Hi, I'd like us to build a lightweight seven-axis robot arm that can work beside people. The buyers are research labs and pilot lines in car and electronics plants. We'd sell about 100 a year through a few robot dealers. It's a premium product: people will pay for how well it moves and feels, so cost comes after that. A dealer has to be able to change a dead drive with hand tools, without shipping the arm back to us.

It must carry 7 kg including the gripper, with the load's centre of gravity anywhere within 100 mm of the middle of the flange. I want at least 750 mm from shoulder to flange, and no more than 18 kg for the arm itself, so that two people can lift it onto a bench. It stands upright. The joints that bend need ±100 degrees, those that twist ±150, and all of them at least 100 degrees a second. It should come back to a point within 0.1 mm. It has to notice a push anywhere along the arm, not only at the gripper, and the elbow should be able to move aside while the hand stays still. When power goes, it must stay where it is in any pose.

Our existing control cabinet supplies 48 V DC, a data bus and a two-channel emergency stop; plan on 400 W for the arm. Tools bolt on to ISO 9409-1-50-4-M6 and need 24 V at 0.4 A and their own data line. No cables along the outside between base and flange, please, they snag. It's for dry indoor use, so IP20 will do.

---

**1. What the stretched arm asks of each joint**

The worst pose is straight out and level. I set the shoulder-to-wrist length at 400 + 390 mm and the flange 78 mm beyond, so the reach is 868 mm. With the load's centre 100 mm further out, the payload puts 7 × 9.81 × 0.968 = 66 N m on the shoulder. I budget 10.6 kg of arm beyond J2, centred about 0.46 m out, which adds 48 N m.

| Joint | Gravity, N m | Motor × ratio × 0.7, N m | Rated / peak, N m |
|---|---|---|---|
| J2 | 114 | 1.4 × 160 → 157 | 140 / 176 |
| J3, J4 | 52 | 0.74 × 160 → 83 | 64 / 100 |
| J5 | 13 | 0.74 × 100 → 52 | 50 / 100 |
| J6 | 13 | 0.3 × 160 → 34 | 27 / 38 |
| J7 | 7 | 0.3 × 160 → 34 | 27 / 38 |

The 0.7 is an assumed gear efficiency. J1 stands upright and carries no gravity torque; it uses the same kind of drive as J2. At full stretch J2 has 62 N m of peak torque left to accelerate with.

**2. Twist and bend alternate, with no offsets**

J1 to J3 meet in the shoulder and J5 to J7 in the wrist. The elbow can therefore circle the line between them while the hand stays still. A fork round each bending joint would support it from both sides, but it needs a second bearing and a second arm outside a drive that is already 134 mm long. Instead, J2 and J4 part in the plane of the twist axes, and the links pass side by side.

**3. Torque is measured at every output**

Motor current is free, but friction in a 160:1 gear hides a light push. A force sensor at the flange misses a push on the elbow. So each gear drives its link through a four-spoked aluminium wheel with strain gauges. The main bearing holds the wheel's rim, which keeps the link's weight off the spokes.

**4. Strain wave gears in three drive sizes**

Direct drive is out: an 85 mm frameless motor gives 1.4 N m, a hundredth of J2's rating. Strain wave gears have almost no backlash and leave the centre open for wires. One drive size for all joints would save parts, but the large gear, motor and brake weigh 1.09 kg against 0.24 kg for the small set. Two of them in the wrist would add 1.7 × 9.81 × 0.79 = 13 N m at J2. I use gear sizes 25, 20 and 17.

One crossed roller bearing per joint takes tilting as well as thrust. In J1 to J5 it is 80 × 96 × 8. An encoder on the motor gives fine position. A potentiometer on the output tells at power-up which motor turn the joint is on, 2.25° of output at 160:1.

**5. Brakes and end stops**

Spring brakes act on the motor shafts. J2's holds 2.4 × 160 = 384 N m against 114, and J6's 0.2 × 160 = 32 against 13. An emergency stop at full speed is harder on the arm than any load: I estimate 274 N m through J2's gear, still to be tested. Coiled spring pins therefore help the screws at the joints between sensor, clamp ring and output ring. The gear itself is listed for a peak of 176 N m, so before release its maker must confirm 274 as a rare shock, or J2 needs a weaker brake. Solid lugs stop J1 to J6 three degrees past the software limits.

**6. The shell is the structure**

An inner frame with covers wastes the largest diameter. A 40 mm inner tube with the same wall would be about 18 times as flexible as the link's 100 mm waist, and the drives need the middle anyway. Carbon laminate would be lighter, but its mouths would need bonded metal rings for the pilots and screws. I choose A356 castings with a 3.4 mm wall. At the waist, 274 N m gives 274,000 / (π × 48.3² × 3.4) = 11 MPa, against a yield of about 165 MPa, so casting, not strength, sets the wall there.

One casting serves all four links, 400 a year, with two machinings: one holds a bending drive, the other a twisting drive. A hatch at each outer corner reaches the wire ties, and at a bending drive also its boards.

**7. Drives are cartridges**

J1 to J5 slide into 110 mm bores, are clocked by a radial dowel and held by radial M3 screws: twenty at a twist joint, seventeen at a bend, where the link's throat blocks three places. At 274 N m, each of the seventeen carries 274 / (17 × 0.055) = 290 N. A thin strip ring hides both rows.

**8. Two drives in one ball**

J6 and J7 cross at right angles in a cover 146 mm across. J6's bearing sits 70.5 mm from the crossing so that the rear of its motor cup, at 28.5 mm, clears the side of J7's cup at 27.2 mm. The brakes pass each other by 0.5 mm. One cast frame holds both motors and a board stack on each side. The gear needs a short cup made to order.

**9. Wires through the middle**

A cable tube turns with each output and keeps the wires off the fast shaft. The 48 V trunk, bus and both stop channels go from joint to joint. Each joint has four boards of its own, so nothing else runs the length of the arm. Wires lie loose through each joint, with a loop to share the twist. An M8 socket in the flange's centring bore gives the tool 24 V, 0.5 A and its own bus.

**Making it, at 100 arms a year**

- Links and wrist carrier: sand cast with one core, then mouths and seats milled. Walls run smoothly, and the mouths are cast thick for boring.
- Wrist frame: investment cast, for its thin cups and webs.
- Base, foot ring, drive housings, rings and sensors: turned, then milled and drilled. 7075 round the gears and main bearings, 6061 for base, foot ring and motor housings.
- Motor shafts: 42CrMo4, turned, with ground seats.
- Link caps: moulded in PC-ABS, since there are 400 a year.
- Ball halves and carrier cover: printed in PA12, since 100 of each do not pay for a mould.
- Joint rings: laser-cut 5052 strip, rolled.
- Bought: gears, motors, brakes, bearings, encoders, potentiometers, gauges, seals and fasteners.

**Putting it together**

1. Build each cartridge from its gear housing: output ring, bearing, clamp rings, sensor, gear, rotor, motor, brake, boards.
2. Screw base to foot ring, fit the sockets and lower J1 in.
3. Work outward: link, plugs, next cartridge, radial screws, trunk tied through the hatch. J5's trunk is tied through the wrist carrier's open mouth, before the carrier goes on.
4. Build J6 and J7 into their frame, close the ball, screw it to the carrier and join the inline plug.
5. Fit rings, caps and cover; zero the joints and calibrate the sensors.

For service, a dealer takes off a cap and a strip ring, undoes ties, plugs and both rows of radial screws, and draws the cartridge out. J1's plugs are reached through the foot, so for that drive the arm must first come off its bench. J6 and J7 are changed as one wrist.

**Check against the brief**

- Payload 7 kg: met for gravity at full stretch, with J2 at 114 of 140 N m and J4 at 52 of 64.
- Reach: met, 868 mm.
- Mass: met on paper, 16 kg without the force sensor that must go under the base; to be weighed with it.
- Travel: met, ±120° and ±170°.
- Speed: met by rating for each joint alone, the slowest at 110°/s, but not for J2 and J4 lifting the full load together at full stretch: at 100°/s they would take (114 + 52) × 1.745 / 0.7 = 414 W, more than the cabinet's 400 W. That stays open: the buyer must say whether the two may move slower together, or whether the cabinet can supply more.
- Repeatability 0.1 mm: to be tested.
- Feeling a push anywhere: missed at the shoulder, where a push straight toward J1's axis turns no joint, and for a push along the stretched arm. Further out every joint has a sensor; the threshold is to be tested. Before release, a three-axis force sensor must go between base and foot ring, where both pushes arrive. Still to be worked out are its range, from a light push up to the 274 N m of an emergency stop, its screws and its wires to J1's boards; its threshold too has to be tested, and it takes some of the 2 kg left under the mass limit.
- Working beside people: not shown. Contact forces and pinch points must be measured against ISO/TS 15066, and the stop circuits assessed to ISO 10218-1, before the arm is sold.
- Elbow moves with the hand still: met.
- Holding without power: met on brake ratings; how far the arm sags before the brakes close is to be tested.
- 48 V, 400 W: J2 lifting at full speed takes 114 × 1.92 / 0.7 = 313 W at the motor shaft; winding losses and several joints at once are to be tested. J4 lifting along at its 128°/s adds 52 × 2.23 / 0.7 = 166 W, and 479 W is too much. So is J2 alone when it speeds up at peak torque, up to 176 × 1.92 / 0.7 = 483 W. The control, still to be written, must therefore limit speed and acceleration so that the whole arm stays within 400 W, which costs pace with heavy loads.
- Data bus and two-channel stop: wired to every joint; the stop is to be tested.
- Tool face: screws, dowel, centring bore and 63 mm register to the standard. The whole disc is 63 mm across, which makes the register 6.5 mm high; a 73 mm disc would leave it 1.5 mm, too short for tools that centre on the outside.
- Tool supply: met, 0.5 A, but the tool needs an open centre for the plug.
- No outside cables: met between base and flange.
- IP20: met; the ball's vents are 3 mm holes, which keep out both the 12.5 mm test ball and the test finger.
- Drive change by a dealer: possible with hand tools; the time is to be tested.
- Cost: not costed.

The model does not yet have the force sensor under the base.

Weak spots: J7 has no solid stop, so only software protects its wires; it must get a narrow lug inside the flange neck, and an arc in the tool flange for it to run in. For ±170° and the three degrees past it, the lug and the wall between the arc's ends may together take only 14°. Wire life in J5 to J7, where the twist is tightest, needs a test. So do the link's strength and stiffness round the open hatch. The foot bolts from below, so the bench must be reachable there.

design.py (build123d, millimetres) builds the pieces and their assembly, and ends with product, the parts list, where each made piece names the folder of its shop programs. Its other words: bodies: what moves as one, the first standing still; joins: how the copies of a body hold; joints: a tree, each at 0 in the pose drawn; couples: gears, screws, belts and cables; order: each copy with the way it comes from, and how far; show: about six seconds of the product at work; stands: false if it is held, hung or bolted down; mounted: what a wall, door or bench holds; yearly: how many are made in a year; spec: the ratings, loads, sizes and flows of such a product; drives: what moves each axis; tools: tool points with their payload; harnesses: wires and cables with their ends, holds and runs, cut to length; tolerances: datums, sizes and fits that matter, by piece. Part 1 of 3:

FILE: design.py
"""Seven-axis lightweight robot arm: seven torque-sensing drive cartridges in flowing, load-bearing shells."""

import math
from collections import defaultdict
from functools import cache
from typing import NamedTuple

from build123d import *


class Bolts(NamedTuple):
    """A circle of screws or pins: its radius, their diameter, their angles and their length."""

    radius: float
    d: float
    angles: tuple
    length: float = 0


class Lug(NamedTuple):
    """A stop with radial flanks: its radii, its angle and half its width in degrees, its two ends, and the fillet at its root."""

    root_r: float
    tip_r: float
    angle: float
    half: float
    z: tuple
    corner: float = 0


def around(count, first=0):
    return tuple((first + 360 * k / count) % 360 for k in range(count))


# ---------------------------------------------------------------- axes
BASE_H, LINK, CARRIER, HAND = 110.5, 200, 190, 78
POSE = (-30.5, 25.5, -15, 67, 49, 43, 0)
ROLL_TRAVEL, PITCH_TRAVEL, OVERTRAVEL = 170, 120, 3  # the stops of J1 to J6 stand so far past the controller's limits
TRAVEL = (ROLL_TRAVEL, PITCH_TRAVEL) * 3 + (ROLL_TRAVEL,)
RATIO = (160, 160, 160, 160, 100, 160, 160)
SPEED = (110, 110, 128, 128, 204, 184, 184)  # degrees a second
RATED = (140, 140, 64, 64, 50, 27, 27)  # N m
PEAK = (176, 176, 100, 100, 100, 38, 38)  # N m
PAYLOAD = 7  # kg

# ---------------------------------------------------------------- fits and fasteners
SLIP, MOTOR_SLIP, SHELL_SLIP, FOOT_SLIP = 0.02, 0.03, 0.03, 0.05  # play of pilots, on the radius
CENTRE_PLAY, CENTRE_PRESS = 0.003, 0.005  # the fits that keep a gear's three parts on one axis, on the radius
CENTRE_ZONE, MILLED_ZONE, PLATE_BAND = 0.02, 0.03, [0, 0.022]  # the run-out of those seats, turned and milled; the limits of a bearing plate's rim
BOND, ENCODER_BOND = 0.03, 0.01  # glue lines
LEAD_IN = 0.3
PITCH = {2: 0.4, 2.5: 0.45, 3: 0.5, 4: 0.7, 5: 0.8, 6: 1, 8: 1, 10: 0.75, 16: 1}  # M8, M10 and M16 are fine socket threads
CLEAR = {2: 2.4, 2.5: 2.9, 3: 3.4, 4: 4.5, 5: 5.5, 6: 6.6}  # ISO 273 medium
CAP_HEAD = {2: (3.8, 1.5), 2.5: (4.5, 2), 3: (5.5, 2.5), 4: (7, 3), 5: (8.5, 4), 6: (10, 5)}  # ISO 4762: head, key
BUTTON_HEAD = {2.5: (4.7, 1.4, 1.5), 3: (5.7, 1.65, 2), 4: (7.6, 2.2, 2.5)}  # ISO 7380: head, height, key
SUNK_HEAD = 2.24  # ISO 10642: head over thread
DOWEL_D, DOWEL_L, DOWEL_PRESS = 3, 8, 0.005  # ISO 2338 in reamed holes; its interference, on the radius
PIN_D, PIN_L, PIN_WALL, PIN_GRIP = 3, 8, 0.55, 0.02  # ISO 8750 coiled spring pins, as fitted; they grip drilled holes, and bear it if these are made apart
PIN_DEPTH = PIN_L / 2 + 0.5

# ---------------------------------------------------------------- shells
SKIN_R, WALL, CAST_FILLET = 59, 3.4, 2
# Guide rows of a shell, from its roll face to its pitch face: inner y, z; outer y, z; half width.
LINK_ROWS = (
    (-59, 6, 59, 6, 59), (-59, 16, 59, 16, 59), (-62, 41, 57, 38, 57), (-59, 71, 66, 69, 55), (-25, 94, 80, 109, 50),
    (4, 114, 99, 161, 50), (11, 131, 115, 224, 56), (14, 139, 79, 261, 59), (11, 141, 31, 259, 59), (6, 141, 6, 259, 59),
)
CARRIER_ROWS = (  # its head is swelled a little round J6's bearing
    (-59, 6, 59, 6, 59), (-59, 20, 59, 16, 59), (-58, 45, 64, 36, 57), (-46, 74, 73, 65, 53), (1, 96, 80, 100, 48),
    (43, 113, 84, 144, 44), (56, 132, 87, 205, 47), (57, 143, 74, 238, 46), (54, 147, 54, 233, 43), (50, 147, 50, 233, 43),
)
LOFT_STEPS, LOFT_POINTS = 28, 24
END_GAP, SEAT, PILOT_R, STOP_R = 0.3, 9, 55, 54  # a shell's end, from the joint's plane
CORE_R, COLLAR, BORED = 52.5, 12, 33  # the thickened mouth of a shell, which is bored as deep as a drive's output reaches
SHELL_ROW, SHELL_THREAD = 4.6, 6
SHELL_BOLTS = Bolts(PILOT_R, 3, around(20), 8)  # radial, under the ring
THROAT, THROAT_HALF = 90, 20  # no screw can stand here on a pitch face
KEY_AT, KEY_TIP_R, KEY_SLOT_W, KEY_DEPTH = 315, 57.7, 3.1, 6  # a radial dowel clocks each drive in a slot of the shell's mouth

RING_T, RING_HALF, RING_PLAY, BASE_RING_DROP = 0.8, 8, 0.3, 4
FIXED_NECK_R = SKIN_R - RING_T
FREE_NECK_R = FIXED_NECK_R - RING_PLAY
NECK = RING_HALF + 0.6  # the countersink clears the shoulder
RING_SEAM, RING_SCREWS = 0.5, Bolts(SKIN_R, 2, (9, 99, 261, 351), 3)  # degrees, from the seam
SEAM_AT = {"base": 108, "pitch": 252, "roll": 180}

CAP_TILT, CAP_OUT, CAP_DOWN, CAP_WALL, CAP_LAND = 23, 63.5, 25, 2, 0.7
CAP_PLANE = Plane(Pos(0, 0, LINK) * Rot(CAP_TILT - 90, 0, 0) * Pos(0, CAP_DOWN, CAP_OUT))
HATCH_R, HATCH_SPAN, HATCH_RIM, CATCH_LIP, CATCH_GROOVE, CATCH_W = 47.5, 13, 4.5, 3, 1, 3  # under the cap
TONGUE_W, TONGUE_T, BARB, BARB_RAMP, COVER_PLAY, TONGUE_ANGLES = 10, 1, 0.5, 0.4, 0.2, (25, 155, 205, 335)
CAP_RIM_W, CAP_RIM_H, CAP_RIM_PLAY = 68, 2.8, 0.15  # two stiff arcs locate the cap in the hatch
CAP_KEY_OUT, CAP_NOTCH_W, PRY_W, PRY_H = 2.5, 4.4, 10, 1.5  # a rib lets the cap on one way only, and a notch takes a blade

HEAD_Y, HEAD_PLAY, HEAD_BORES, HUB_R, HUB_TOP, HUB_HOLE_R = 51, 0.7, ((40, 57.2), (36.3, 72.6)), 42, 76.5, 17  # the carrier's head
COVER_R, COVER_TAIL_R, COVER_SPAN, COVER_WALL = 27, 14, 46, 1.6
COVER_BOLTS, COVER_SEAT = Bolts(22, 2.5, (0, 180), 6), 78.5

BALL_R, BALL_HALF, BALL_BACK, BALL_WALL, BALL_FLAT = 73, 67, 6, 2, 50
BALL_BOSS_R, BALL_SEAT, BALL_PLAY, SEAM_SCREW, BALL_SCREW_L = 4.5, 6.5, 0.1, (-42, -50), 19
VENT_D, VENT_PITCH, VENT_RINGS, VENT_Z = 3, 6.5, 2, 4  # a hexagon of holes over each board stack

FOOT_R, FOOT_H, FOOT_BORE_R, FOOT_TOP = 71.5, 5, 45, 12
BASE_R, BASE_WAIST, BASE_BORE_R = 69.5, (62.6, 50), 60
FOOT_BOLTS = Bolts(64, 4, around(12, 20), 12)
TABLE_BOLTS, TABLE_PINS = Bolts(52, 6, around(8, 22.5)), Bolts(52, 6, (90, 225))  # the dowels let it on one way only
EARTH_BOLT = Bolts(52, 3, (315,), 8)
INLET_AT, INLET_Z, INLET_FACE, INLET_W, INLET_T, INLET_CORNER, INLET_D = 5, 21, 63, 27, 2.5, 4, 16
INLET_BOLTS = Bolts(13.5, 2.5, around(4, 45), 6)
INLETS = {name: Rot(0, 0, a) * Pos(INLET_FACE, 0, INLET_Z) * Rot(0, 90, 0) for name, a in zip(("Power", "Data"), around(2, INLET_AT))}
PLUG_R, PLUG_END, LEAD_R, LEAD_ROOT_R, LEAD_PITCH = 11.5, 21, 10.6, 9.2, 5  # NW 17 corrugated conduit
LEAD_WAYS = {"Power": ((108, 13, 18), (126, 36, 18), (127, 68, 22), (108, 92, 21), (78, 96, 12), (45, 90, 11)), "Data": ((-105, -8, 21), (-135, -2, 22))}

# ---------------------------------------------------------------- drives
# A cartridge's z runs along its axis toward the output; its plugs face +y.


class Drive(NamedTuple):
    gear: int  # strain wave gear size
    spline_r: float
    spline_z: tuple
    spline_bolts: Bolts
    spline_pins: Bolts | None
    cup_r: float
    cup_face: float
    boss: tuple  # the flexspline's boss: radius, bore radius, thickness
    cup_bolts: Bolts
    cup_pins: Bolts | None
    cam_press: float  # the wave generator's interference, on the radius
    motor: int
    stator_r: float
    stator_z: tuple
    stack_z: tuple  # the laminations
    gap_r: float
    hub_r: float
    floor: float  # the motor housing's rear wall, inside and outside
    back: float
    flange_bolts: Bolts
    lead_holes: Bolts  # for the phases, and for the Hall sensors and the winding's thermistor
    brake: tuple  # radius, length
    brake_bolts: Bolts
    bearing: tuple  # bore radius, outer radius, width
    plate_t: float
    tube_r: float
    tube_seal: tuple  # outer radius, width
    bundle_r: float  # the bore of its grommets
    encoder_r: float
    sensor_z: tuple  # the spokes
    window_r: tuple
    spoke_w: float


LARGE = Drive(
    gear=25, spline_r=42.5, spline_z=(-2, 8), spline_bolts=Bolts(37.5, 4, around(12), 18), spline_pins=Bolts(37.5, PIN_D, around(4, 15)), cup_r=30.7, cup_face=32,
    boss=(20, 10, 3), cup_bolts=Bolts(15, 6, around(8, 22.5), 12), cup_pins=Bolts(16.5, PIN_D, around(4, 45)), cam_press=0.02,
    motor=85, stator_r=42.5, stator_z=(-35.4, -9), stack_z=(-29, -15.5), gap_r=30.5, hub_r=26, floor=-36, back=-40,
    flange_bolts=Bolts(48.5, 3, around(5, 45), 8), lead_holes=Bolts(38, 5, (70, 90)), brake=(34.5, 18), brake_bolts=Bolts(31, 3, around(3), 25),
    bearing=(8.5, 13, 5), plate_t=2, tube_r=6, tube_seal=(8, 3), bundle_r=2.5, encoder_r=12, sensor_z=(38, 43), window_r=(21, 38), spoke_w=10,
)
MEDIUM = LARGE._replace(
    gear=20, spline_r=35, spline_z=(3, 10.5), spline_bolts=Bolts(31, 3, around(12), 14), spline_pins=Bolts(31, PIN_D, around(4, 15)), cup_r=24.6,
    boss=(17, 8, 3), cup_bolts=Bolts(12.5, 5, around(8, 22.5), 12), cup_pins=Bolts(14, PIN_D, around(4, 45)),
    motor=70, stator_r=34.5, stator_z=(-26.6, -4), stack_z=(-20.5, -10), gap_r=24.5, hub_r=21, floor=-27.5, back=-31.5,
    flange_bolts=Bolts(41, 3, around(5, 45), 8), lead_holes=Bolts(29.5, 5, (70, 90)), brake=(25.5, 16), brake_bolts=Bolts(22.5, 3, around(3), 25), spoke_w=8,
)
SMALL = Drive(
    gear=17, spline_r=30, spline_z=(-20.7, -15.7), spline_bolts=Bolts(27, 3, around(8, 22.5), 10), spline_pins=None, cup_r=21.2, cup_face=-8.2,
    boss=(13.5, 5.5, 3), cup_bolts=Bolts(9.75, 4, around(8, 22.5), 8), cup_pins=None, cam_press=0.015,
    motor=50, stator_r=25, stator_z=(-39.1, -22.7), stack_z=(-35, -26.5), gap_r=17.5, hub_r=15, floor=-39.5, back=-42,
    flange_bolts=Bolts(37.2, 2.5, around(12, 255), 10), lead_holes=Bolts(21, 4, (90, 72)), brake=(16, 12), brake_bolts=Bolts(13.7, 2, around(3, 30), 12),
    bearing=(6, 9, 4), plate_t=1.5, tube_r=4, tube_seal=(5.5, 2.5), bundle_r=2, encoder_r=7.5, sensor_z=(-6.3, -2.4), window_r=(13.5, 19.5), spoke_w=5,
)
AIR_GAP, LIP_T, SPRING_ROOM, SHOULDER, FLEX_T, TOOTH_H = 0.5, 0.8, 1, 1.2, 0.5, 0.7
GRIP_T, CUP_PIN_OUT = 0.15, 2.6  # the friction shim under a flexspline's boss; how far the pins enter that boss
JACK_D, JACK_ANGLES = 3, around(2, 45)  # two threads by which a bearing plate is jacked out of its seat
ENCODER_H, ENCODER_GAP, PULLER_ROOM = 4, 0.4, 1.5  # the encoder's ring is slid on and bonded; once it is warmed, a fork draws it off
HEAD_W, HEAD_L, PEG_D, PEG_SPAN = 10, 6.5, 1.5, 7
MOTOR_FLANGE_T, MOTOR_WALL, MOTOR_SPIGOT, RIB_PITCH, RIB_GROOVE, RIB_DEPTH = 3, 2.5, 2, 3, 1.5, 1
TUBE_WALL, FLAT_END, FLAT_PLAY = 1, 3.5, 0.05
TUBE_STEP, TUBE_BOND = 0.1, 0.01  # a cable tube's seat is turned down to a close fit, and the cone behind it stops and centres it in the sensor
GUIDE_WALL, GUIDE_L, GUIDE_FLARE = 0.6, 5, 2  # the bell mouth on the front of an arm joint's cable tube
GUARD_GAP = 0.8  # from a wrist's encoder ring to the flange of the bush that covers it
WIPER_SIZE, WIPER_SINK, WIPER_T = (8, 4), 0.4, 1
LEAF_W, LEAF_T, LEAF_REACH, LEAF_PRESS = 3, 0.06, 3.2, 0.3  # a wiper's leaf, and how far the track presses it down

# J1 to J5 share the main bearing, its clamp rings and the seals. z = 0 is the joint's plane.
CROSS_R, CROSS_Z = (40, 48), (17, 25)  # crossed roller bearing 80 x 96 x 8
CROSS_LAND, CLAMP_Z = 2.5, 23  # both clamp rings centre on the bearing itself, and seat metal to metal at this level
SHIM_T = 0.3  # peeled to suit each bearing ring, so that it is nipped by 0.02 when the screwed faces meet
SHIM_TOP = CROSS_Z[1] + SHIM_T
DRUM_R, DRUM_BORE_R, GEAR_WALL_R, NOSE_BORE_R = 53.7, 47.2, 45, 33
INNER_BOLTS, OUTER_BOLTS, RIM_BOLTS = Bolts(36.5, 3, around(12, 15), 10), Bolts(50.9, 3, around(10), 10), Bolts(43, 3, around(12, 15), 10)
# Spring pins carry the output torque past both screw circles; one of each circle stands off its pitch, and clocks the rings.
INNER_PIN, OUTER_PINS, RIM_PINS = (Bolts(bolts.radius, PIN_D, angles) for bolts, angles in (
    (INNER_BOLTS, (0,)), (OUTER_BOLTS, (14, *around(5, 18)[1:])), (RIM_BOLTS, (4, *around(6)[1:]))))
INNER_SEAT, OUTER_SEAT, SENSOR_R, BELL_R, BELL_LIP = 28.5, 28, 46.5, 47.5, 3
HUB_SEAL_R, HUB_SEAL_Z = (20, 23.5), (32.5, 36.5)
TRACK_R, TRACK_T = (28, 39.5), 0.8
STOP_LUG = Lug(GEAR_WALL_R, 49.1, 101, 4, (-END_GAP, 10), 2.6)  # on the gear housing; it runs in an arc of the output ring, clear of the shell screws' tips
LUG_PLAY, RELIEF_R = (0.3, 0.5), 2.2  # beside its tip and over its top; at the arc's ends

# J6 and J7: z = 0 is the front of the crossed roller bearing.
J6_OUT, J7_OUT = 70.5, 62
WRIST_CROSS_R, WRIST_CROSS_Z, WRIST_LAND_R = (25, 33), (-8, 0), (27, 30.5)  # crossed roller bearing 50 x 66 x 8, and its shoulders
WRIST_SHOULDER_Z = WRIST_CROSS_Z[0] - SHIM_T
WRIST_R, WRIST_PILOT_R, WRIST_PILOT_H, WRIST_CAP_T, BRAKE_PILOT_R = 39.6, 32, 1.8, 1.4, 7.8
WRIST_FLANGE_Z, WRIST_CAP_Z = (-26.5, -22.5), (-19.5, -16.5)  # the flanges of frame and bearing cap; the gear housing's lies between them
WRIST_PIN = Bolts(36.5, PIN_D, (0,))  # through all three
WRIST_BOLTS, WRIST_SEAT = Bolts(22.25, 3, around(8, 22.5), 12), 5.7  # their tips end 1 short of the potentiometer's track
WRIST_RIM_PINS = Bolts(WRIST_BOLTS.radius, PIN_D, (45, 270))
WRIST_RIM_Z, SKIRT_R, SKIRT_Z = -7.3, 23, -10.3  # under the sensor: its rim, and the skirt that carries the bearing's shoulder
WRIST_SEAL_R, WRIST_SEAL_Z = (SMALL.boss[0], 16), (-10.2, -7.7)  # on the flexspline's boss
WRIST_LID = (17, -7.3), (22.7, -9), (WRIST_LAND_R[1], -10.8)  # the gear housing's front: outer radius and level of the seal's collar, the lid and the wall
WRIST_LUG = Lug(WRIST_CROSS_R[1] + WRIST_CAP_T, 39.2, 270, 9, (WRIST_CAP_Z[1], -7), 2.1)  # on J6's bearing cap; it runs in an arc of the carrier's head
CARRIER_LUG = Lug(34.5, HUB_R, 90, 51, (55.7, J6_OUT))  # cast onto the carrier's hub and wall; that arc's ends are milled in it
WRIST_TRACK_R, WRIST_TRACK_T = (17.5, 22.5), 0.5
J6_PLACE, J7_PLACE = Pos(0, J6_OUT, 0) * Rot(-90, 0, 0), Pos(0, 0, J7_OUT) * Rot(0, 0, 180)
CHEEK_X, CHEEK_T, CHEEK_R, CHEEK_HOLE_R, STACK_Y, CUP_R, FRAME_FILLET = 28, 4, 26.5, 17, 6, 27.2, 0.6
EAR_AT, EAR_R, EAR_T, EAR_HOLE_D = (49.5, -29), 4, 6, 3.2  # one on each flange of the frame; the ball's halves are screwed onto them
BALL_SCREWS = (*(tuple((place * Pos(0, *EAR_AT)).position)[1:] for place in (J6_PLACE, J7_PLACE)), SEAM_SCREW)
STACK_PLACES = [Pos(side * CHEEK_X, STACK_Y, -BALL_BACK) * Rot(0, side * 90, 0) * Rot(0, 0, 180) for side in (1, -1)]

# To ISO 9409-1-50-4-M6. The whole disc is the 63 register.
FLANGE_T, FLANGE_NECK_R, NECK_FOOT_R, NECK_FOOT_Z = 6.5, 29, 41, -11
NECK_BOLTS, NECK_NOTCHES = Bolts(SMALL.flange_bolts.radius, 2.5, around(3, 90), 16), SMALL.flange_bolts._replace(d=6, length=3)
REGISTER_R, CENTRING_R, CENTRING_H, FLANGE_FLOOR_T = 31.5, 15.75, 8.5, 1.5  # 6.5 of the centring bore is clear over the socket
TOOL_BOLTS, TOOL_PIN = Bolts(25, 6, around(4, 45), 8), Bolts(25, 6, (0,), 6)
TOOL_SOCKET, TOOL_PLUG = Bolts(6.5, 10, (90,)), (8, 5.5)  # beside the cable tube; it takes an M8 plug to IEC 61076-2-104
TOOL_COLLAR, TOOL_NUT, TOOL_FLAT, TOOL_PLAY = (12, 2.8), (12, 2), 4.6, 0.1  # it comes from behind, through a hole with a flat

# Boards: z = 0 is the back of the carrier, and the parts face +z.
BOARD_R, BOARD_T, BOARD_FLAT, BOARD_HOLE_R, GROMMET_R, WIRE_SLOT = 36, 1.6, 26, 7.5, 4, 3.5
CARRIER_T, CARRIER_HOLE_R, SPACER_R, SPACERS = 4, 13.5, 2.5, (3, 7, 7)
BOARD_Z = tuple(CARRIER_T + sum(SPACERS[: k + 1]) + k * BOARD_T for k in range(3))  # inverter, controller, supply
BOARD_BOLTS = Bolts(31.5, 3, around(3, 30), 30)  # studs, pressed into the carrier
AMPLIFIER_R, WRIST_AMPLIFIER_R, AMPLIFIER_T, FOIL_T = 32, 18.5, 1, 0.2
GAUGE_PIN_R, WRIST_GAUGE_PIN_R, GAUGE_PIN_AT, PIN_PITCH = 24, 16.5, 135, 2
TRACK_LEAD_R, WRIST_TRACK_LEAD_R, TRACK_LEAD_AT = 35, 18.2, 45  # the potentiometer's wires rise through a window of the sensor
PAD_SIZE, PADS, PAD_SQUEEZE = (11, 22), Bolts(20, 0, (0, 180, 270)), 0.4
STACK_LINK = (-19.4, -19.4, 45)  # the board-to-board connectors: x, y, angle
SOCKETS = {"motor": (-11, 27), "brake": (16, 25), "encoder": (5, 25), "Hall": (-5.5, 25), "power": (-10, 26), "bus": (10, 25), "onward": (18, 0), "terminal": (-21, 0)}  # their mouths
SENSOR_SOCKET_Y, WRIST_SENSOR_SOCKET_Y = -18, -10.5
TRACK_SOCKET, WRIST_TRACK_SOCKET = (23, 12), (13, 3)
INLINE = Pos(0, 72, 112) * Rot(-6, 0, 0)  # in the wrist carrier
MOUNT_W, MOUNT_T, MOUNT_H, TIE_SLOT = 12.5, 1.2, 3.4, (3, 1.2)  # a tie mount, for ties 2.5 wide
MOUNT_PLACE, MOUNT_WAY = Pos(0, 85.4, 135) * Rot(71, 0, 0), ((0, -10, 45), (0, 70, 30))  # on a link's wall, and from there out of the hatch
CARRIER_MOUNT, CARRIER_MOUNT_WAY = Pos(-50.2, 0, 56) * Rot(0, 0, 8) * Rot(0, 101, 0), ((30, 0, 0), (0, 0, -80))  # on the carrier's wall, and out of its mouth
BRAKE_LEAD_AT = (115, 115, 115, 115, 115, 55, 65)


# ================================================================ features
UP = (Align.CENTER, Align.CENTER, Align.MIN)
DOWN = (Align.CENTER, Align.CENTER, Align.MAX)


def section(*corners):
    """The half section of a round piece, from corners (r, z) or (r, z, chamfer)."""
    points = []
    for k, (r, z, *chamfer) in enumerate(corners):
        here, beside = Vector(r, z), (corners[k - 1], corners[(k + 1) % len(corners)])
        points += [here + (Vector(*other[:2]) - here).normalized() * chamfer[0] for other in beside] if chamfer else [here]
    with BuildSketch(Plane.XZ) as sketch:
        with BuildLine():
            Polyline(*points, close=True)
        make_face()
    return sketch.sketch


def annulus(r0, r1, z0, z1):
    return section((r0, z0), (r1, z0), (r1, z1), (r0, z1))


def sector(r0, r1, angle, half):
    with BuildSketch() as sketch:
        with BuildLine():
            inner = CenterArc((0, 0), r0, angle - half, 2 * half)
            outer = CenterArc((0, 0), r1, angle - half, 2 * half)
            Line(inner @ 0, outer @ 0)
            Line(inner @ 1, outer @ 1)
        make_face()
    return sketch.sketch


def lug_outline(lug):
    """A round wall with its stop."""
    with BuildSketch() as sketch:
        add(sector(lug.root_r - 1, lug.tip_r, lug.angle, lug.half))
        Circle(lug.root_r)
        if lug.corner:
            fillet(sketch.vertices().sort_by_distance(Vector(lug.root_r / 2, 0).rotate(Axis.Z, lug.angle))[:2], lug.corner)
    return sketch.sketch


def add_lug(lug):
    with BuildSketch(Plane.XY.offset(lug.z[0])) as sketch:
        add(lug_outline(lug))
        Circle(lug.root_r, mode=Mode.SUBTRACT)
    extrude(sketch.sketch, lug.z[1] - lug.z[0], dir=(0, 0, 1))


def axial(bolts, z, way=1):
    """Places on a face that looks along +z (way 1) or -z."""
    return [Rot(0, 0, a) * Pos(bolts.radius, 0, z) * Rot(0 if way > 0 else 180, 0, 0) for a in bolts.angles]


def radial(angles, r, z):
    return [Rot(0, 0, a) * Pos(r, 0, z) * Rot(0, 90, 0) for a in angles]


def drill(places, d, depth, above=0):
    with Locations(*[place * Pos(0, 0, above) for place in places]):
        Cylinder(d / 2, depth + above, align=DOWN, mode=Mode.SUBTRACT)


def tap_blind(places, d, depth):
    """The thread, and two pitches of core hole under it."""
    drill(places, d, depth)
    drill(places, d - PITCH[d], depth + 2 * PITCH[d])


def drill_pins(pins, z, depth, way=1):
    if pins:
        drill(axial(pins, z, way), pins.d, depth)


def countersink(places, d, depth):
    proud = 0.1
    top, foot = SUNK_HEAD * d / 2 + proud, d / 2
    drill(places, CLEAR[d], depth, above=proud)
    with Locations(*[place * Pos(0, 0, proud) for place in places]):
        Cone(foot, top, top - foot, align=DOWN, mode=Mode.SUBTRACT)


# ================================================================ shells
ROLL_END = Rot(0, 180, 0)  # where a cartridge lies in a link
PITCH_END = Pos(0, 0, LINK) * Rot(90, 0, 0) * Rot(0, 0, 180)
HEAD_END = Pos(0, 0, CARRIER) * Rot(-90, 0, 0)  # z is the carrier's y
PITCH_ANGLES = tuple(a for a in SHELL_BOLTS.angles if abs(a - THROAT) > THROAT_HALF)


def blend(rows, u):
    """The row at u, 0 to 1, on the smooth curve that the guide rows steer."""
    spans = len(rows) - 3
    knots = [0, 0, 0, *(k / spans for k in range(spans + 1)), 1, 1, 1]
    first = min(max(int(u * spans), 0), spans - 1)
    near = list(rows[first : first + 4])
    for level in (1, 2, 3):
        for k in range(3, level - 1, -1):
            share = (u - knots[first + k]) / (knots[first + k + 4 - level] - knots[first + k])
            near[k] = [a + (b - a) * share for a, b in zip(near[k - 1], near[k])]
    return near[3]


@cache
def limb(rows, wall=0):
    """A shell's outer body, or the room that lies a wall inside it: one loft through fanned ovals."""

    def point(u, a):
        y0, z0, y1, z1, half = blend(rows, u)
        share = (1 - math.cos(a)) / 2
        return Vector(half * math.sin(a), y0 + (y1 - y0) * share, z0 + (z1 - z0) * share)

    def inside(u, a, step=1e-5):
        along = {0: Vector(0, 0, 1), 1: Vector(0, -1, 0)}.get(u, point(u + step, a) - point(u - step, a))
        across = point(u, a + step) - point(u, a - step)
        return point(u, a) - across.normalized().cross(along.normalized()).normalized() * wall

    def quarter(u, first, step=1e-3):
        angles = [math.radians(first + 360 * k / LOFT_POINTS) for k in range(LOFT_POINTS // 4 + 1)]
        ways = [(inside(u, a + step) - inside(u, a - step)) / (2 * step) for a in (angles[0], angles[-1])]
        return Edge.make_spline([inside(u, a) for a in angles], ways, parameters=angles, scale=False)

    return Solid.make_loft([Wire([quarter(i / LOFT_STEPS, first) for first in around(4)]) for i in range(LOFT_STEPS + 1)])


def hatch(grow=0, z=0):
    """The outline of the opening under a cap."""
    with BuildSketch(CAP_PLANE.offset(z)) as sketch:
        SlotCenterToCenter(HATCH_SPAN, 2 * (HATCH_R + grow), rotation=90)
    return sketch.sketch


def cap_notch():
    """In the hatch's rim, for the cap's key."""
    with BuildSketch(CAP_PLANE) as sketch:
        with Locations((0, HATCH_SPAN / 2 + HATCH_R)):
            SlotOverall(2 * CAP_KEY_OUT + 1, CAP_NOTCH_W, rotation=90)
    return sketch.sketch


def cover_outline(grow=0, y=HUB_TOP):
    """The pear-shaped outline of the carrier's cover."""
    lean = math.degrees(math.asin((COVER_R - COVER_TAIL_R) / COVER_SPAN))
    a = Vector(COVER_R + grow, 0).rotate(Axis.Z, lean)
    b = Vector(COVER_TAIL_R + grow, 0).rotate(Axis.Z, lean) + Vector(0, COVER_SPAN)
    with BuildSketch(Plane(HEAD_END).offset(y)) as sketch:
        with BuildLine():
            Line(a, b)
            ThreePointArc(b, (0, COVER_SPAN + COVER_TAIL_R + grow), (-b.X, b.Y))
            Line((-b.X, b.Y), (-a.X, a.Y))
            ThreePointArc((-a.X, a.Y), (0, -COVER_R - grow), a)
        make_face()
    return sketch.sketch


def revolve_at(end, sketch, mode=Mode.ADD):
    revolve(end * sketch, Axis(end), mode=mode)


def collar():
    return section((CORE_R, 0), (SKIN_R - 1, 0), (SKIN_R - 1, -COLLAR - 6), (CORE_R, -COLLAR))


@cache
def link_room():
    """The hollow of a link: narrowed at both mouths and under the cap's rim"""
    with BuildPart() as room:
        add(limb(LINK_ROWS, WALL))
        split(bisect_by=CAP_PLANE.offset(-HATCH_RIM), keep=Keep.BOTTOM)
        fillet(room.faces().filter_by(CAP_PLANE).edges(), CAST_FILLET)
        for end in (ROLL_END, PITCH_END):
            revolve_at(end, collar(), Mode.SUBTRACT)
    return room.part


def add_neck(end, neck_r):
    revolve_at(end, annulus(0, SKIN_R + 3, -NECK, 0), Mode.SUBTRACT)
    revolve_at(end, annulus(0, neck_r, -NECK, -END_GAP))


def key_slot():
    """The floor of the slot that takes a drive's radial dowel."""
    with BuildSketch(Plane.XY.offset(-SHELL_ROW - DOWEL_D / 2 - 0.3)) as sketch:
        with PolarLocations((PILOT_R + FIXED_NECK_R) / 2, 1, KEY_AT):
            SlotCenterToCenter(FIXED_NECK_R - PILOT_R + 0.6, KEY_SLOT_W)
    return sketch.sketch


def cut_mouth(end, neck_r, angles, seam=None):
    """Pilot bore, stop shoulder, key slot and radial screw holes; on the drive's side also the ring's threads."""
    mouth = (PILOT_R + LEAD_IN, -END_GAP), (PILOT_R, -END_GAP - LEAD_IN), (PILOT_R, -SEAT), (STOP_R, -SEAT), (STOP_R, -BORED)
    revolve_at(end, section((0, -END_GAP), *mouth, (0, -BORED)), Mode.SUBTRACT)
    extrude(end * key_slot(), NECK, mode=Mode.SUBTRACT)
    countersink([end * place for place in radial(angles, neck_r, -SHELL_ROW)], SHELL_BOLTS.d, 5)
    if seam is not None:
        drill([end * Rot(0, 0, seam) * place for place in radial(RING_SCREWS.angles, neck_r, -SHELL_ROW)], RING_SCREWS.d, 5, above=1)


@cache
def make_link(drive_at):
    """One casting for all four links; the "pitch" or the "roll" end holds a drive and carries the ring."""
    ends = {"roll": (ROLL_END, SHELL_BOLTS.angles), "pitch": (PITCH_END, PITCH_ANGLES)}
    neck_r = {name: FIXED_NECK_R if name == drive_at else FREE_NECK_R for name in ends}
    with BuildPart() as link:
        add(limb(LINK_ROWS))
        split(bisect_by=CAP_PLANE, keep=Keep.BOTTOM)
        for name, (end, _) in ends.items():
            add_neck(end, neck_r[name])
        add(link_room(), mode=Mode.SUBTRACT)
        extrude(hatch(z=1), -HATCH_RIM - 1.5, mode=Mode.SUBTRACT)
        extrude(hatch(CATCH_GROOVE, -CATCH_LIP), -CATCH_W, mode=Mode.SUBTRACT)
        extrude(cap_notch(), -HATCH_RIM - 0.5, mode=Mode.SUBTRACT)
        for name, (end, angles) in ends.items():
            cut_mouth(end, neck_r[name], angles, SEAM_AT[name] if name == drive_at else None)
    return link.part


@cache
def dome():
    """What a link's outer corner leaves for the cap, with a square land at its rim."""
    with BuildPart() as body:
        add(CAP_PLANE.location.inverse() * limb(LINK_ROWS))
        split(bisect_by=Plane.XY.offset(CAP_LAND), keep=Keep.TOP)
        extrude(body.faces().sort_by(Axis.Z)[0], CAP_LAND, dir=(0, 0, -1))
    return body.part


def make_cap():
    """The silver dome on a link's outer corner; the ramps of its four tongues draw it onto its seat, and let go when it is prised off."""
    r, root, tip = HATCH_R - COVER_PLAY, 16, -CATCH_LIP - 2.7
    barb, crest, draft = HATCH_R + BARB, -CATCH_LIP - BARB_RAMP, 0.2
    with BuildPart() as tongue:
        revolve(Rot(0, 0, -10) * section(
            (r - TONGUE_T - draft, root), (barb + draft, root), (barb, 0), (r, 0), (r, -CATCH_LIP + COVER_PLAY * BARB_RAMP / BARB), (barb, crest),
            (barb, crest - 0.3), (r - 0.2, tip), (r - TONGUE_T, tip)), revolution_arc=20)
        with BuildSketch(Plane.YZ):
            Polygon((-TONGUE_W / 2, tip), (TONGUE_W / 2, tip), (TONGUE_W / 2 + 2 * draft, root), (-TONGUE_W / 2 - 2 * draft, root), align=None)
        extrude(amount=2 * r, mode=Mode.INTERSECT)
    rim_r, rim_t, foot = HATCH_R - CAP_RIM_PLAY, 0.9, -CAP_RIM_H
    with BuildPart() as rim:
        revolve(Rot(0, 0, -60) * section((rim_r - rim_t - 2 * draft, root), (rim_r + 2 * draft, root), (rim_r, foot, LEAD_IN), (rim_r - rim_t, foot)), revolution_arc=120)
        with BuildSketch(Plane.YZ):
            Polygon((-CAP_RIM_W / 2, foot), (CAP_RIM_W / 2, foot), (CAP_RIM_W / 2 + 1, root), (-CAP_RIM_W / 2 - 1, root), align=None)
        extrude(amount=2 * r, mode=Mode.INTERSECT)
    with BuildPart() as keyed:
        add(rim.part)
        with BuildSketch(Plane.XY.offset(foot)), Locations((rim_r - rim_t / 2, 0)):
            Rectangle(CAP_KEY_OUT + rim_t / 2, rim_t, align=(Align.MIN, Align.CENTER))
        extrude(amount=root / 2, taper=-1)
    ribs = [*((a, tongue) for a in TONGUE_ANGLES), (90, keyed), (270, rim)]
    tongues = [Pos(0, HATCH_SPAN / 2 * (1 if a < 180 else -1)) * Rot(0, 0, a) * rib.solid() for a, rib in ribs]
    with BuildPart() as room:
        add(CAP_PLANE.location.inverse() * limb(LINK_ROWS, CAP_WALL))
        split(bisect_by=Plane.XY.offset(-1), keep=Keep.TOP)
        add(tongues, mode=Mode.SUBTRACT)
    with BuildPart() as cap:
        add(dome())
        add(room.part, mode=Mode.SUBTRACT)
        add([one.split(Plane.XY, Keep.BOTTOM) for one in tongues])
        with BuildSketch(Plane.XZ.offset(HATCH_SPAN / 2 + HATCH_R + 1)):
            Trapezoid(PRY_W, PRY_H, 80, align=(Align.CENTER, Align.MIN))
        extrude(amount=SKIN_R - HATCH_R, mode=Mode.SUBTRACT)
    return cap.part


@cache
def carrier_room():
    """The hollow of the wrist carrier, less the hub that J6 is screwed to and its stop lug"""
    with BuildPart() as room:
        add(limb(CARRIER_ROWS, WALL))
        revolve_at(ROLL_END, collar(), Mode.SUBTRACT)
        revolve_at(HEAD_END, annulus(0, HUB_R, J6_OUT + SMALL.sensor_z[1] - 1.5, HUB_TOP + 20), Mode.SUBTRACT)
        low, high = CARRIER_LUG.z
        extrude(HEAD_END * Pos(0, 0, low) * sector(*CARRIER_LUG[:4]), high - low, dir=(0, 1, 0), mode=Mode.SUBTRACT)
    return room.part


def output_spigot():
    """What enters the inner ring of a wrist bearing and seats on the sensor's rim, from the inside out."""
    r, face = WRIST_CROSS_R[0] - SLIP, SMALL.sensor_z[1]
    return (SMALL.window_r[1], face), (r, face, LEAD_IN), (r, 0), (WRIST_LAND_R[0], 0)


def stop_arc(lug, travel, play):
    """The room in which a stop lug runs, relieved at both ends so that its flanks bear flat."""
    half, width = travel + OVERTRAVEL + lug.half, 5
    with BuildSketch() as sketch:
        add(sector(lug.tip_r - width, lug.tip_r + play, lug.angle, half - 2))
        with Locations(*[Rot(0, 0, lug.angle + side * half) * Pos(lug.tip_r - width / 2, -side * RELIEF_R) for side in (1, -1)]):
            SlotCenterToCenter(width, 2 * RELIEF_R)
    return sketch.sketch


def head_arc():
    """The floor of that room in the carrier's head."""
    return HEAD_END * Pos(0, 0, J6_OUT + WRIST_LUG.z[1] + HEAD_PLAY) * stop_arc(WRIST_LUG, PITCH_TRAVEL, HEAD_PLAY)


def make_wrist_carrier():
    """The spoon that holds the ball from one side."""
    (wide_r, wide_y), (narrow_r, narrow_y) = HEAD_BORES
    spigot = [(r, J6_OUT + z, *edge) for r, z, *edge in output_spigot()]
    with BuildPart() as carrier:
        add(limb(CARRIER_ROWS))
        add_neck(ROLL_END, FREE_NECK_R)
        add(carrier_room(), mode=Mode.SUBTRACT)
        revolve_at(HEAD_END, annulus(0, wide_r + 9, HEAD_Y - 3, HEAD_Y), Mode.SUBTRACT)
        revolve_at(HEAD_END, section(
            (0, HEAD_Y), (0, HUB_TOP + 1), (HUB_HOLE_R, HUB_TOP + 1), (HUB_HOLE_R, narrow_y), (spigot[0][0], narrow_y), *spigot,
            (spigot[-1][0], narrow_y), (narrow_r, narrow_y), (narrow_r, wide_y), (wide_r, wide_y), (wide_r, HEAD_Y)), Mode.SUBTRACT)
        extrude(head_arc(), HEAD_Y - J6_OUT - WRIST_LUG.z[1] - 1, mode=Mode.SUBTRACT)
        drill([HEAD_END * place for place in axial(WRIST_RIM_PINS, spigot[0][1], -1)], PIN_D, PIN_DEPTH)
        extrude(cover_outline(), 20, mode=Mode.SUBTRACT)
        seats = [HEAD_END * place for place in axial(WRIST_BOLTS, J6_OUT + WRIST_SEAT)]
        drill(seats, CLEAR[WRIST_BOLTS.d], WRIST_SEAT - SMALL.sensor_z[1])
        drill(seats, 6.2, 0, above=3)
        tap_blind([HEAD_END * place for place in axial(COVER_BOLTS, HUB_TOP)], COVER_BOLTS.d, 4.8)
        cut_mouth(ROLL_END, FREE_NECK_R, SHELL_BOLTS.angles)
    return carrier.part


def make_carrier_cover():
    """Closes the way to J6's screws and wires"""
    seats = [HEAD_END * place for place in axial(COVER_BOLTS, COVER_SEAT)]
    with BuildPart() as room:
        add(limb(CARRIER_ROWS, COVER_WALL))
        extrude(cover_outline(-RING_PLAY - COVER_WALL, HUB_TOP - 1), 20, mode=Mode.INTERSECT)
        drill(seats, 8, 10, above=10)
    with BuildPart() as cover:
        add(limb(CARRIER_ROWS))
        extrude(cover_outline(-RING_PLAY), 20, mode=Mode.INTERSECT)
        add(room.part, mode=Mode.SUBTRACT)
        drill(seats, CLEAR[COVER_BOLTS.d], 10)
        drill(seats, 5.4, 0, above=10)
        drill([HEAD_END * place for place in axial(WRIST_BOLTS, HUB_TOP)], 6.4, 0, above=1)
    return cover.part


def ball_section(wall):
    """The flattened ball, and the short cone in which it runs out toward the flange."""
    top, flare = J7_OUT + NECK_FOOT_Z - COVER_PLAY, 48
    with BuildSketch(Plane.XZ) as sketch:
        with BuildLine():
            arc = EllipticalCenterArc((0, -BALL_BACK), BALL_R - wall, BALL_HALF - wall, start_angle=-90, arc_size=90 + flare)
            rim = [(NECK_FOOT_R, top), (0, top)] if not wall else [(WRIST_R, top - 4), (0, top - 4)]
            Polyline(arc @ 1, *rim, arc @ 0)
        make_face()
    return sketch.sketch


def make_ball_half(side):
    """The halves close round both wrist drives, and their bosses clamp the frame's two ears; the screws go in from side +1."""
    screws = [Pos(0, y, z) * Rot(0, 90, 0) for y, z in BALL_SCREWS]
    seam, steps = Rot(0, 0, 90 + 90 * side), range(-VENT_RINGS, VENT_RINGS + 1)
    along, aslant = (Vector(0, VENT_PITCH, 0).rotate(Axis.X, a) for a in (0, 60))
    vents = [Pos(0, 0, VENT_Z) * Pos(along * i + aslant * j) * Rot(0, 90 * side, 0) for i in steps for j in steps if i + j in steps]
    with BuildPart() as room:
        revolve(seam * ball_section(BALL_WALL))
        split(bisect_by=Plane.XZ.offset(BALL_WALL - BALL_FLAT), keep=Keep.TOP)
        drill(screws, 2 * BALL_BOSS_R, BALL_R, above=BALL_R)
    with BuildPart() as half:
        revolve(seam * ball_section(0))
        split(bisect_by=Plane.XZ.offset(-BALL_FLAT), keep=Keep.TOP)
        add(room.part, mode=Mode.SUBTRACT)
        for place in (J6_PLACE, J7_PLACE):
            revolve_at(place, annulus(0, WRIST_R + BALL_PLAY, WRIST_FLANGE_Z[0], 0), Mode.SUBTRACT)
        drill(screws[:2], 2 * BALL_BOSS_R + 0.5, EAR_T / 2, above=EAR_T / 2)
        split(bisect_by=Plane.YZ, keep=Keep.TOP if side > 0 else Keep.BOTTOM)
        drill(vents, VENT_D, 0, above=BALL_R + 1)
        if side > 0:
            drill(screws, EAR_HOLE_D, 0, above=BALL_SEAT)
            drill([place * Pos(0, 0, BALL_SEAT) for place in screws], 6, 0, above=BALL_R)
        else:
            drill(screws, 2.3, BALL_SCREW_L - BALL_SEAT + 2)
    return half.part


def make_ring(drop=0):
    """A springy strip that hides both rows of shell screws; it is screwed to the drive's side, and the other turns under it."""
    with BuildPart() as ring:
        revolve(Rot(0, 0, RING_SEAM / 2) * annulus(FIXED_NECK_R, SKIN_R, -RING_HALF - drop, RING_HALF), revolution_arc=360 - RING_SEAM)
        drill(radial(RING_SCREWS.angles, SKIN_R, -SHELL_ROW), CLEAR[RING_SCREWS.d], 2, above=1)
    return ring.part


def inlet_seat(inlet):
    with BuildSketch(Plane(inlet)) as sketch:
        RectangleRounded(INLET_W + 1, INLET_W + 1, INLET_CORNER + 0.5)
    return sketch.sketch


def make_base():
    top, neck, seat = BASE_H - END_GAP, BASE_H - NECK - BASE_RING_DROP, BASE_H - SEAT
    with BuildPart() as base:
        with BuildSketch(Plane.XZ):
            with BuildLine():
                ThreePointArc((BASE_R, FOOT_H), BASE_WAIST, (SKIN_R, neck))
                Polyline(
                    (SKIN_R, neck), (FIXED_NECK_R, neck), (FIXED_NECK_R, top), (PILOT_R + LEAD_IN, top), (PILOT_R, top - LEAD_IN), (PILOT_R, seat),
                    (STOP_R, seat), (STOP_R, seat - 4), (SKIN_R - 3, seat - 12), (BASE_BORE_R, 40), (BASE_BORE_R, FOOT_H + 0.5),
                    (BASE_BORE_R + 0.5, FOOT_H), (BASE_R, FOOT_H))
            make_face()
        revolve()
        for inlet in INLETS.values():
            extrude(inlet_seat(inlet), 10, mode=Mode.SUBTRACT)
            drill([inlet], INLET_D + 1, 8)
            drill([inlet * place for place in axial(INLET_BOLTS, 0)], INLET_BOLTS.d, 8)
        tap_blind(axial(FOOT_BOLTS, FOOT_H, -1), FOOT_BOLTS.d, 8.2)
        extrude(Pos(0, 0, BASE_H) * key_slot(), NECK, mode=Mode.SUBTRACT)
        countersink(radial(SHELL_BOLTS.angles, FIXED_NECK_R, BASE_H - SHELL_ROW), SHELL_BOLTS.d, 5)
        drill(radial([SEAM_AT["base"] + a for a in RING_SCREWS.angles], FIXED_NECK_R, BASE_H - SHELL_ROW), RING_SCREWS.d, 5, above=1)
    return base.part


def make_foot_ring():
    """Bolted and dowelled to the table from below."""
    pilot = BASE_BORE_R - FOOT_SLIP
    with BuildPart() as foot:
        revolve(section((FOOT_BORE_R, 0, 0.5), (FOOT_R, 0, 0.5), (FOOT_R, FOOT_H, 1), (pilot, FOOT_H), (pilot, FOOT_TOP, 2.5), (FOOT_BORE_R, FOOT_TOP, 0.5)))
        countersink(axial(FOOT_BOLTS, 0, -1), FOOT_BOLTS.d, FOOT_H)
        for holes in (TABLE_BOLTS, TABLE_PINS, EARTH_BOLT):
            drill(axial(holes, FOOT_TOP), holes.d, FOOT_TOP)
    return foot.part


def make_connector_plate():
    with BuildPart() as plate:
        with BuildSketch():
            RectangleRounded(INLET_W, INLET_W, INLET_CORNER)
            Circle(INLET_D / 2, mode=Mode.SUBTRACT)
        extrude(amount=INLET_T)
        drill(axial(INLET_BOLTS, INLET_T), CLEAR[INLET_BOLTS.d], INLET_T)
    return plate.part


def make_flange_neck():
    """The cone over J7's bearing cap. It stands on the cap's flange, notched over the screw heads; its own screws come from behind."""
    bore, lip, top = WRIST_LUG.root_r + FOOT_SLIP, WRIST_CAP_T + COVER_PLAY, HAND - J7_OUT - FLANGE_T - 0.5
    foot, throat = WRIST_CAP_Z[1], FLANGE_NECK_R + 0.5
    with BuildPart() as neck:
        revolve(section(
            (bore, foot, LEAD_IN), (WRIST_R, foot), (WRIST_R, NECK_FOOT_Z), (NECK_FOOT_R - 1, NECK_FOOT_Z), (NECK_FOOT_R - 1, NECK_FOOT_Z + 6.5),
            (throat + 1, top), (throat, top), (throat, lip), (bore, lip, 0.8)))
        drill(axial(NECK_NOTCHES, foot, -1), NECK_NOTCHES.d, NECK_NOTCHES.length)
        tap_blind(axial(NECK_BOLTS, foot, -1), NECK_BOLTS.d, 7)
    return neck.part


def make_wrist_bearing_cap(lug=None):
    """Holds a wrist bearing's outer ring against the gear housing, and seats on that housing's flange"""
    (foot, seat), bore, wall_r, lip_r = WRIST_CAP_Z, WRIST_CROSS_R[1], WRIST_LUG.root_r, WRIST_LAND_R[1]
    with BuildPart() as cap:
        if lug:
            add_lug(lug)
        revolve(section((bore, foot, LEAD_IN), (WRIST_R, foot), (WRIST_R, seat), (wall_r, seat), (wall_r, WRIST_CAP_T, 0.8), (lip_r, WRIST_CAP_T), (lip_r, 0), (bore, 0)))
        drill(axial(SMALL.flange_bolts, seat), CLEAR[SMALL.flange_bolts.d], seat - foot)
        drill_pins(WRIST_PIN, seat, seat - foot)
        if not lug:
            drill(axial(NECK_BOLTS, seat), CLEAR[NECK_BOLTS.d], seat - foot)
    return cap.part


def socket_hole():
    """In the floor of the flange's bore; its flat keeps the tool socket from turning."""
    with BuildSketch(Plane(axial(TOOL_SOCKET, HAND - J7_OUT - CENTRING_H)[0])) as sketch:
        Circle(TOOL_SOCKET.d / 2 + TOOL_PLAY)
        split(bisect_by=Plane.YZ.offset(TOOL_FLAT + TOOL_PLAY), keep=Keep.BOTTOM)
        fillet(sketch.vertices().group_by(Axis.X)[-1], 2.2)
    return sketch.sketch


def make_tool_flange():
    face, spigot = HAND - J7_OUT, output_spigot()
    disc, floor, (room_r, foot) = face - FLANGE_T, face - CENTRING_H, spigot[0]
    with BuildPart() as flange:
        revolve(section(
            *spigot, (WRIST_LAND_R[0], 2), (FLANGE_NECK_R, 2), (FLANGE_NECK_R, disc), (REGISTER_R, disc, 0.2),
            (REGISTER_R, face, LEAD_IN), (CENTRING_R, face, 0.5), (CENTRING_R, floor),
            (0, floor), (0, floor - FLANGE_FLOOR_T), (room_r - 1.5, floor - FLANGE_FLOOR_T), (room_r - 1.5, 2), (room_r, 2)))
        drill(axial(WRIST_BOLTS, face), 6, face - WRIST_SEAT)
        drill(axial(WRIST_BOLTS, WRIST_SEAT), CLEAR[WRIST_BOLTS.d], WRIST_SEAT - foot)
        drill_pins(WRIST_RIM_PINS, foot, PIN_DEPTH, -1)
        tap_blind(axial(TOOL_BOLTS, face), TOOL_BOLTS.d, TOOL_BOLTS.length - 1)
        drill(axial(TOOL_PIN, face), TOOL_PIN.d, TOOL_PIN.length)
        extrude(socket_hole(), -FLANGE_FLOOR_T, mode=Mode.SUBTRACT)
    return flange.part


# ================================================================ made pieces of the drives
def front_bearing_z(drive):
    return drive.spline_z[0] - LIP_T - drive.bearing[2]


def rear_bearing_z(drive):
    return drive.back + LIP_T + SPRING_ROOM if drive is SMALL else drive.floor - drive.bearing[2]


def brake_back(drive):
    return drive.back - drive.brake[1]


def shaft_end(drive):
    return drive.spline_z[1] - (drive.tube_seal[1] if drive is SMALL else 1.5)


def shaft_seats(drive):
    """Radii of the motor shaft's bore, wave generator seat, brake seat, flats and encoder seat."""
    journal = drive.bearing[0]
    tail = journal - (0.75 if drive is SMALL else 1)
    return drive.tube_r + 0.5, journal - 0.25, journal - 0.1, tail + 0.15, tail

def wiper_place(drive):
    """The mouth of the wiper's pocket. At mid-travel it lies opposite the track's gap."""
    r, z = (WRIST_TRACK_R[0] + 2.5, WRIST_LID[1][1]) if drive is SMALL else (TRACK_R[0] + 2.5, HUB_SEAL_Z[0])
    return Rot(0, 0, TRACK_LEAD_AT + 180) * Pos(r, 0, z)


def wiper_outline(drive, play=BOND):
    with BuildSketch(Plane(wiper_place(drive)).offset(-WIPER_SINK)) as sketch:
        SlotOverall(*(size + 2 * play for size in WIPER_SIZE), rotation=90)
    return sketch.sketch


def make_gear_housing(drive):
    """Pilots in the shell, seats the circular spline, and carries the stop lug and, on its nose, the main bearing."""
    pilot, nose, land = PILOT_R - SHELL_SLIP, CROSS_R[0] - CENTRE_PLAY, CROSS_R[0] + CROSS_LAND
    wall_top, bore, top = STOP_LUG.z[1], drive.cup_r + 2, CLAMP_Z
    with BuildPart() as housing:
        add_lug(STOP_LUG)
        revolve(section(
            (drive.spline_r + MOTOR_SPIGOT, -SEAT, LEAD_IN), (pilot, -SEAT, LEAD_IN), (pilot, -END_GAP, LEAD_IN), (GEAR_WALL_R, -END_GAP),
            (GEAR_WALL_R, wall_top), (land, wall_top + 2), (land, CROSS_Z[0]), (nose, CROSS_Z[0]), (nose, top, LEAD_IN),
            (NOSE_BORE_R, top), (NOSE_BORE_R, CROSS_Z[0] + 2.5), (bore, CROSS_Z[0] + 2.5), (bore, drive.spline_z[1]), (drive.spline_r, drive.spline_z[1]),
            (drive.spline_r, 3.5 - SEAT, 0.5), (drive.spline_r + MOTOR_SPIGOT, 3.5 - SEAT)))
        tap_blind(axial(drive.spline_bolts, drive.spline_z[1], -1), drive.spline_bolts.d, 1.5 * drive.spline_bolts.d + 1.1)
        tap_blind(axial(INNER_BOLTS, top), INNER_BOLTS.d, 5.7)
        tap_blind(axial(drive.flange_bolts, -SEAT, -1), drive.flange_bolts.d, 6)
        tap_radial(SHELL_BOLTS.angles, pilot, -SHELL_ROW, SHELL_BOLTS.d, SHELL_THREAD)
        drill_pins(INNER_PIN, top, PIN_DEPTH)
        drill_pins(drive.spline_pins, drive.spline_z[1], PIN_DEPTH, -1)
        drill(radial([KEY_AT], pilot, -SHELL_ROW), DOWEL_D, KEY_DEPTH, above=1)
    return housing.part


def tap_radial(angles, r, z, d, depth):
    tap_blind(radial(angles, r + 0.5, z), d, depth + 0.5)


def facing(angle, travel):
    """An angle on a shell's mouth, as the output ring in it sees it."""
    return ((180 if travel == ROLL_TRAVEL else 360) - angle) % 360


def make_output_ring(travel):
    """Holds the main bearing's outer ring, pilots in the next shell, and ends the joint's travel."""
    pilot, land, top = PILOT_R - SHELL_SLIP, CROSS_R[1] - CROSS_LAND, CLAMP_Z
    with BuildPart() as ring:
        revolve(section(
            (DRUM_BORE_R, END_GAP), (pilot, END_GAP, LEAD_IN), (pilot, SEAT, LEAD_IN), (DRUM_R, SEAT), (DRUM_R, top, LEAD_IN), (CROSS_R[1], top, LEAD_IN),
            (CROSS_R[1], CROSS_Z[0]), (land, CROSS_Z[0]), (land, CROSS_Z[0] - 2.5), (DRUM_BORE_R, CROSS_Z[0] - 3)))
        extrude(stop_arc(STOP_LUG, travel, LUG_PLAY[0]), STOP_LUG.z[1] + LUG_PLAY[1], dir=(0, 0, 1), mode=Mode.SUBTRACT)
        for place in radial(SHELL_BOLTS.angles, PILOT_R, SHELL_ROW):
            drill([place], SHELL_BOLTS.d, PILOT_R - DRUM_BORE_R + 1)
        drill(radial([facing(KEY_AT, travel)], PILOT_R, SHELL_ROW), DOWEL_D, PILOT_R - DRUM_BORE_R + 1)
        tap_blind(axial(OUTER_BOLTS, top), OUTER_BOLTS.d, 6)
        drill_pins(OUTER_PINS, top, PIN_DEPTH)
    return ring.part


def make_inner_clamp_ring():
    """Seats on the gear housing's nose, nips the bearing's inner ring, and closes the gear's room with a seal on the sensor's hub."""
    spigot, land, lid = CROSS_R[0] - SLIP, CROSS_R[0] + CROSS_LAND, HUB_SEAL_Z[0]
    wall_r, boss_r = (NOSE_BORE_R - 1, NOSE_BORE_R + 0.4), HUB_SEAL_R[1] + 2
    with BuildPart() as ring:
        revolve(section(
            (wall_r[0], CLAMP_Z), (spigot, CLAMP_Z, LEAD_IN), (spigot, SHIM_TOP), (land, SHIM_TOP), (land, INNER_SEAT, LEAD_IN),
            (wall_r[1], INNER_SEAT), (wall_r[1], lid), (boss_r, lid), (boss_r, HUB_SEAL_Z[1]), (HUB_SEAL_R[1], HUB_SEAL_Z[1], 0.5),
            (HUB_SEAL_R[1], lid), (HUB_SEAL_R[0] + 1, lid), (HUB_SEAL_R[0] + 1, lid - 1.5), (wall_r[0], lid - 1.5)))
        drill(axial(INNER_BOLTS, INNER_SEAT), CLEAR[INNER_BOLTS.d], INNER_SEAT - CLAMP_Z)
        drill_pins(INNER_PIN, INNER_SEAT, INNER_SEAT - CLAMP_Z)
        extrude(wiper_outline(LARGE), WIPER_SINK, mode=Mode.SUBTRACT)
    return ring.part


def make_outer_clamp_ring():
    """Seats on the output ring, nips the bearing's outer ring, and carries the sensor's rim and the potentiometer's track."""
    bore, land, seat = CROSS_R[1], CROSS_R[1] - CROSS_LAND, LARGE.sensor_z[0]
    with BuildPart() as ring:
        revolve(section(
            (land, SHIM_TOP), (bore, SHIM_TOP), (bore, CLAMP_Z, LEAD_IN), (DRUM_R, CLAMP_Z), (DRUM_R, OUTER_SEAT), (BELL_R, OUTER_SEAT),
            (BELL_R, seat + BELL_LIP), (SENSOR_R, seat + BELL_LIP, LEAD_IN), (SENSOR_R, seat), (TRACK_R[1] + BOND, seat, LEAD_IN), (TRACK_R[1] + BOND, seat - 1),
            (TRACK_R[1] - 2, seat - 1), (TRACK_R[1] - 2, seat - 3), (TRACK_R[1], seat - 6), (land, seat - 6)))
        drill(axial(OUTER_BOLTS, OUTER_SEAT), CLEAR[OUTER_BOLTS.d], OUTER_SEAT - CLAMP_Z)
        drill_pins(OUTER_PINS, OUTER_SEAT, OUTER_SEAT - CLAMP_Z)
        for holes in (RIM_BOLTS, RIM_PINS):
            drill(axial(holes, seat), holes.d, 6)
    return ring.part


def windows(drive):
    """The four openings that leave the sensor's spokes."""
    with BuildSketch(Plane.XY.offset(drive.sensor_z[0])) as sketch:
        Circle(drive.window_r[1])
        Circle(drive.window_r[0], mode=Mode.SUBTRACT)
        for angle in (0, 90):
            Rectangle(100, drive.spoke_w, rotation=angle, mode=Mode.SUBTRACT)
        fillet(sketch.vertices(), 2.3 if drive is SMALL else 4.5)
    return sketch.sketch


def spigot_end(drive):
    return SKIRT_Z if drive is SMALL else drive.cup_face - 2.5


def hub_face(drive):
    return drive.cup_face + GRIP_T


def make_torque_sensor(drive):
    """A spoked wheel between the flexspline and the output."""
    (under, top), hub_r = drive.sensor_z, HUB_SEAL_R[0]
    bore, spigot, foot, face = drive.tube_r - TUBE_STEP, drive.boss[1] - CENTRE_PLAY, spigot_end(drive), hub_face(drive)
    if drive is SMALL:
        seat, land, (hub_r, rim_r) = WRIST_CROSS_R[0] - CENTRE_PLAY, WRIST_LAND_R[0], drive.window_r
        rim = (
            (hub_r, face), (hub_r, under), (rim_r, under), (rim_r, WRIST_RIM_Z), (SKIRT_R, WRIST_RIM_Z), (SKIRT_R, SKIRT_Z),
            (land, SKIRT_Z), (land, WRIST_SHOULDER_Z), (seat, WRIST_SHOULDER_Z), (seat, top, LEAD_IN))
    else:
        rim = (hub_r, face, 0.5), (hub_r, under), (SENSOR_R - CENTRE_PLAY, under, LEAD_IN), (SENSOR_R - CENTRE_PLAY, top, LEAD_IN)
    with BuildPart() as sensor:
        revolve(section((bore, foot), (spigot, foot, LEAD_IN), (spigot, face), *rim, (bore, top, LEAD_IN)))
        extrude(windows(drive), top - under, mode=Mode.SUBTRACT)
        drill(axial(drive.cup_bolts, top), drive.cup_bolts.d, top - face)
        drill_pins(drive.cup_pins, face, PIN_L - CUP_PIN_OUT + 0.5, -1)
        if drive is SMALL:
            for holes in (WRIST_BOLTS, WRIST_RIM_PINS):
                drill(axial(holes, top), holes.d, top - foot)
        else:
            drill(axial(RIM_BOLTS, top), CLEAR[RIM_BOLTS.d], top - under)
            drill_pins(RIM_PINS, top, top - under)
    return sensor.part


def jack_holes(drive):
    return Bolts(drive.spline_bolts.radius, JACK_D, JACK_ANGLES)


def make_bearing_plate(drive):
    """The circular spline's screws draw it into the spline's own bore. The motor's front bearing is pressed into a land, and bonded at the seat's mouth."""
    top, rim, seat_r, mouth = drive.spline_z[0], drive.spline_r + CENTRE_PRESS, drive.bearing[1], front_bearing_z(drive)
    land = mouth + drive.bearing[2] / 2
    with BuildPart() as plate:
        revolve(section(
            (seat_r - SHOULDER, top), (rim, top, LEAD_IN), (rim, top - drive.plate_t), (seat_r + 2, top - drive.plate_t), (seat_r + 2, mouth),
            (seat_r + BOND, mouth, LEAD_IN), (seat_r + BOND, land - LEAD_IN), (seat_r - CENTRE_PRESS, land), (seat_r - CENTRE_PRESS, top - LIP_T),
            (seat_r - SHOULDER, top - LIP_T)))
        drill(axial(jack_holes(drive), top), JACK_D, drive.plate_t)
        drill(axial(drive.spline_bolts, top), CLEAR[drive.spline_bolts.d], drive.plate_t)
    return plate.part
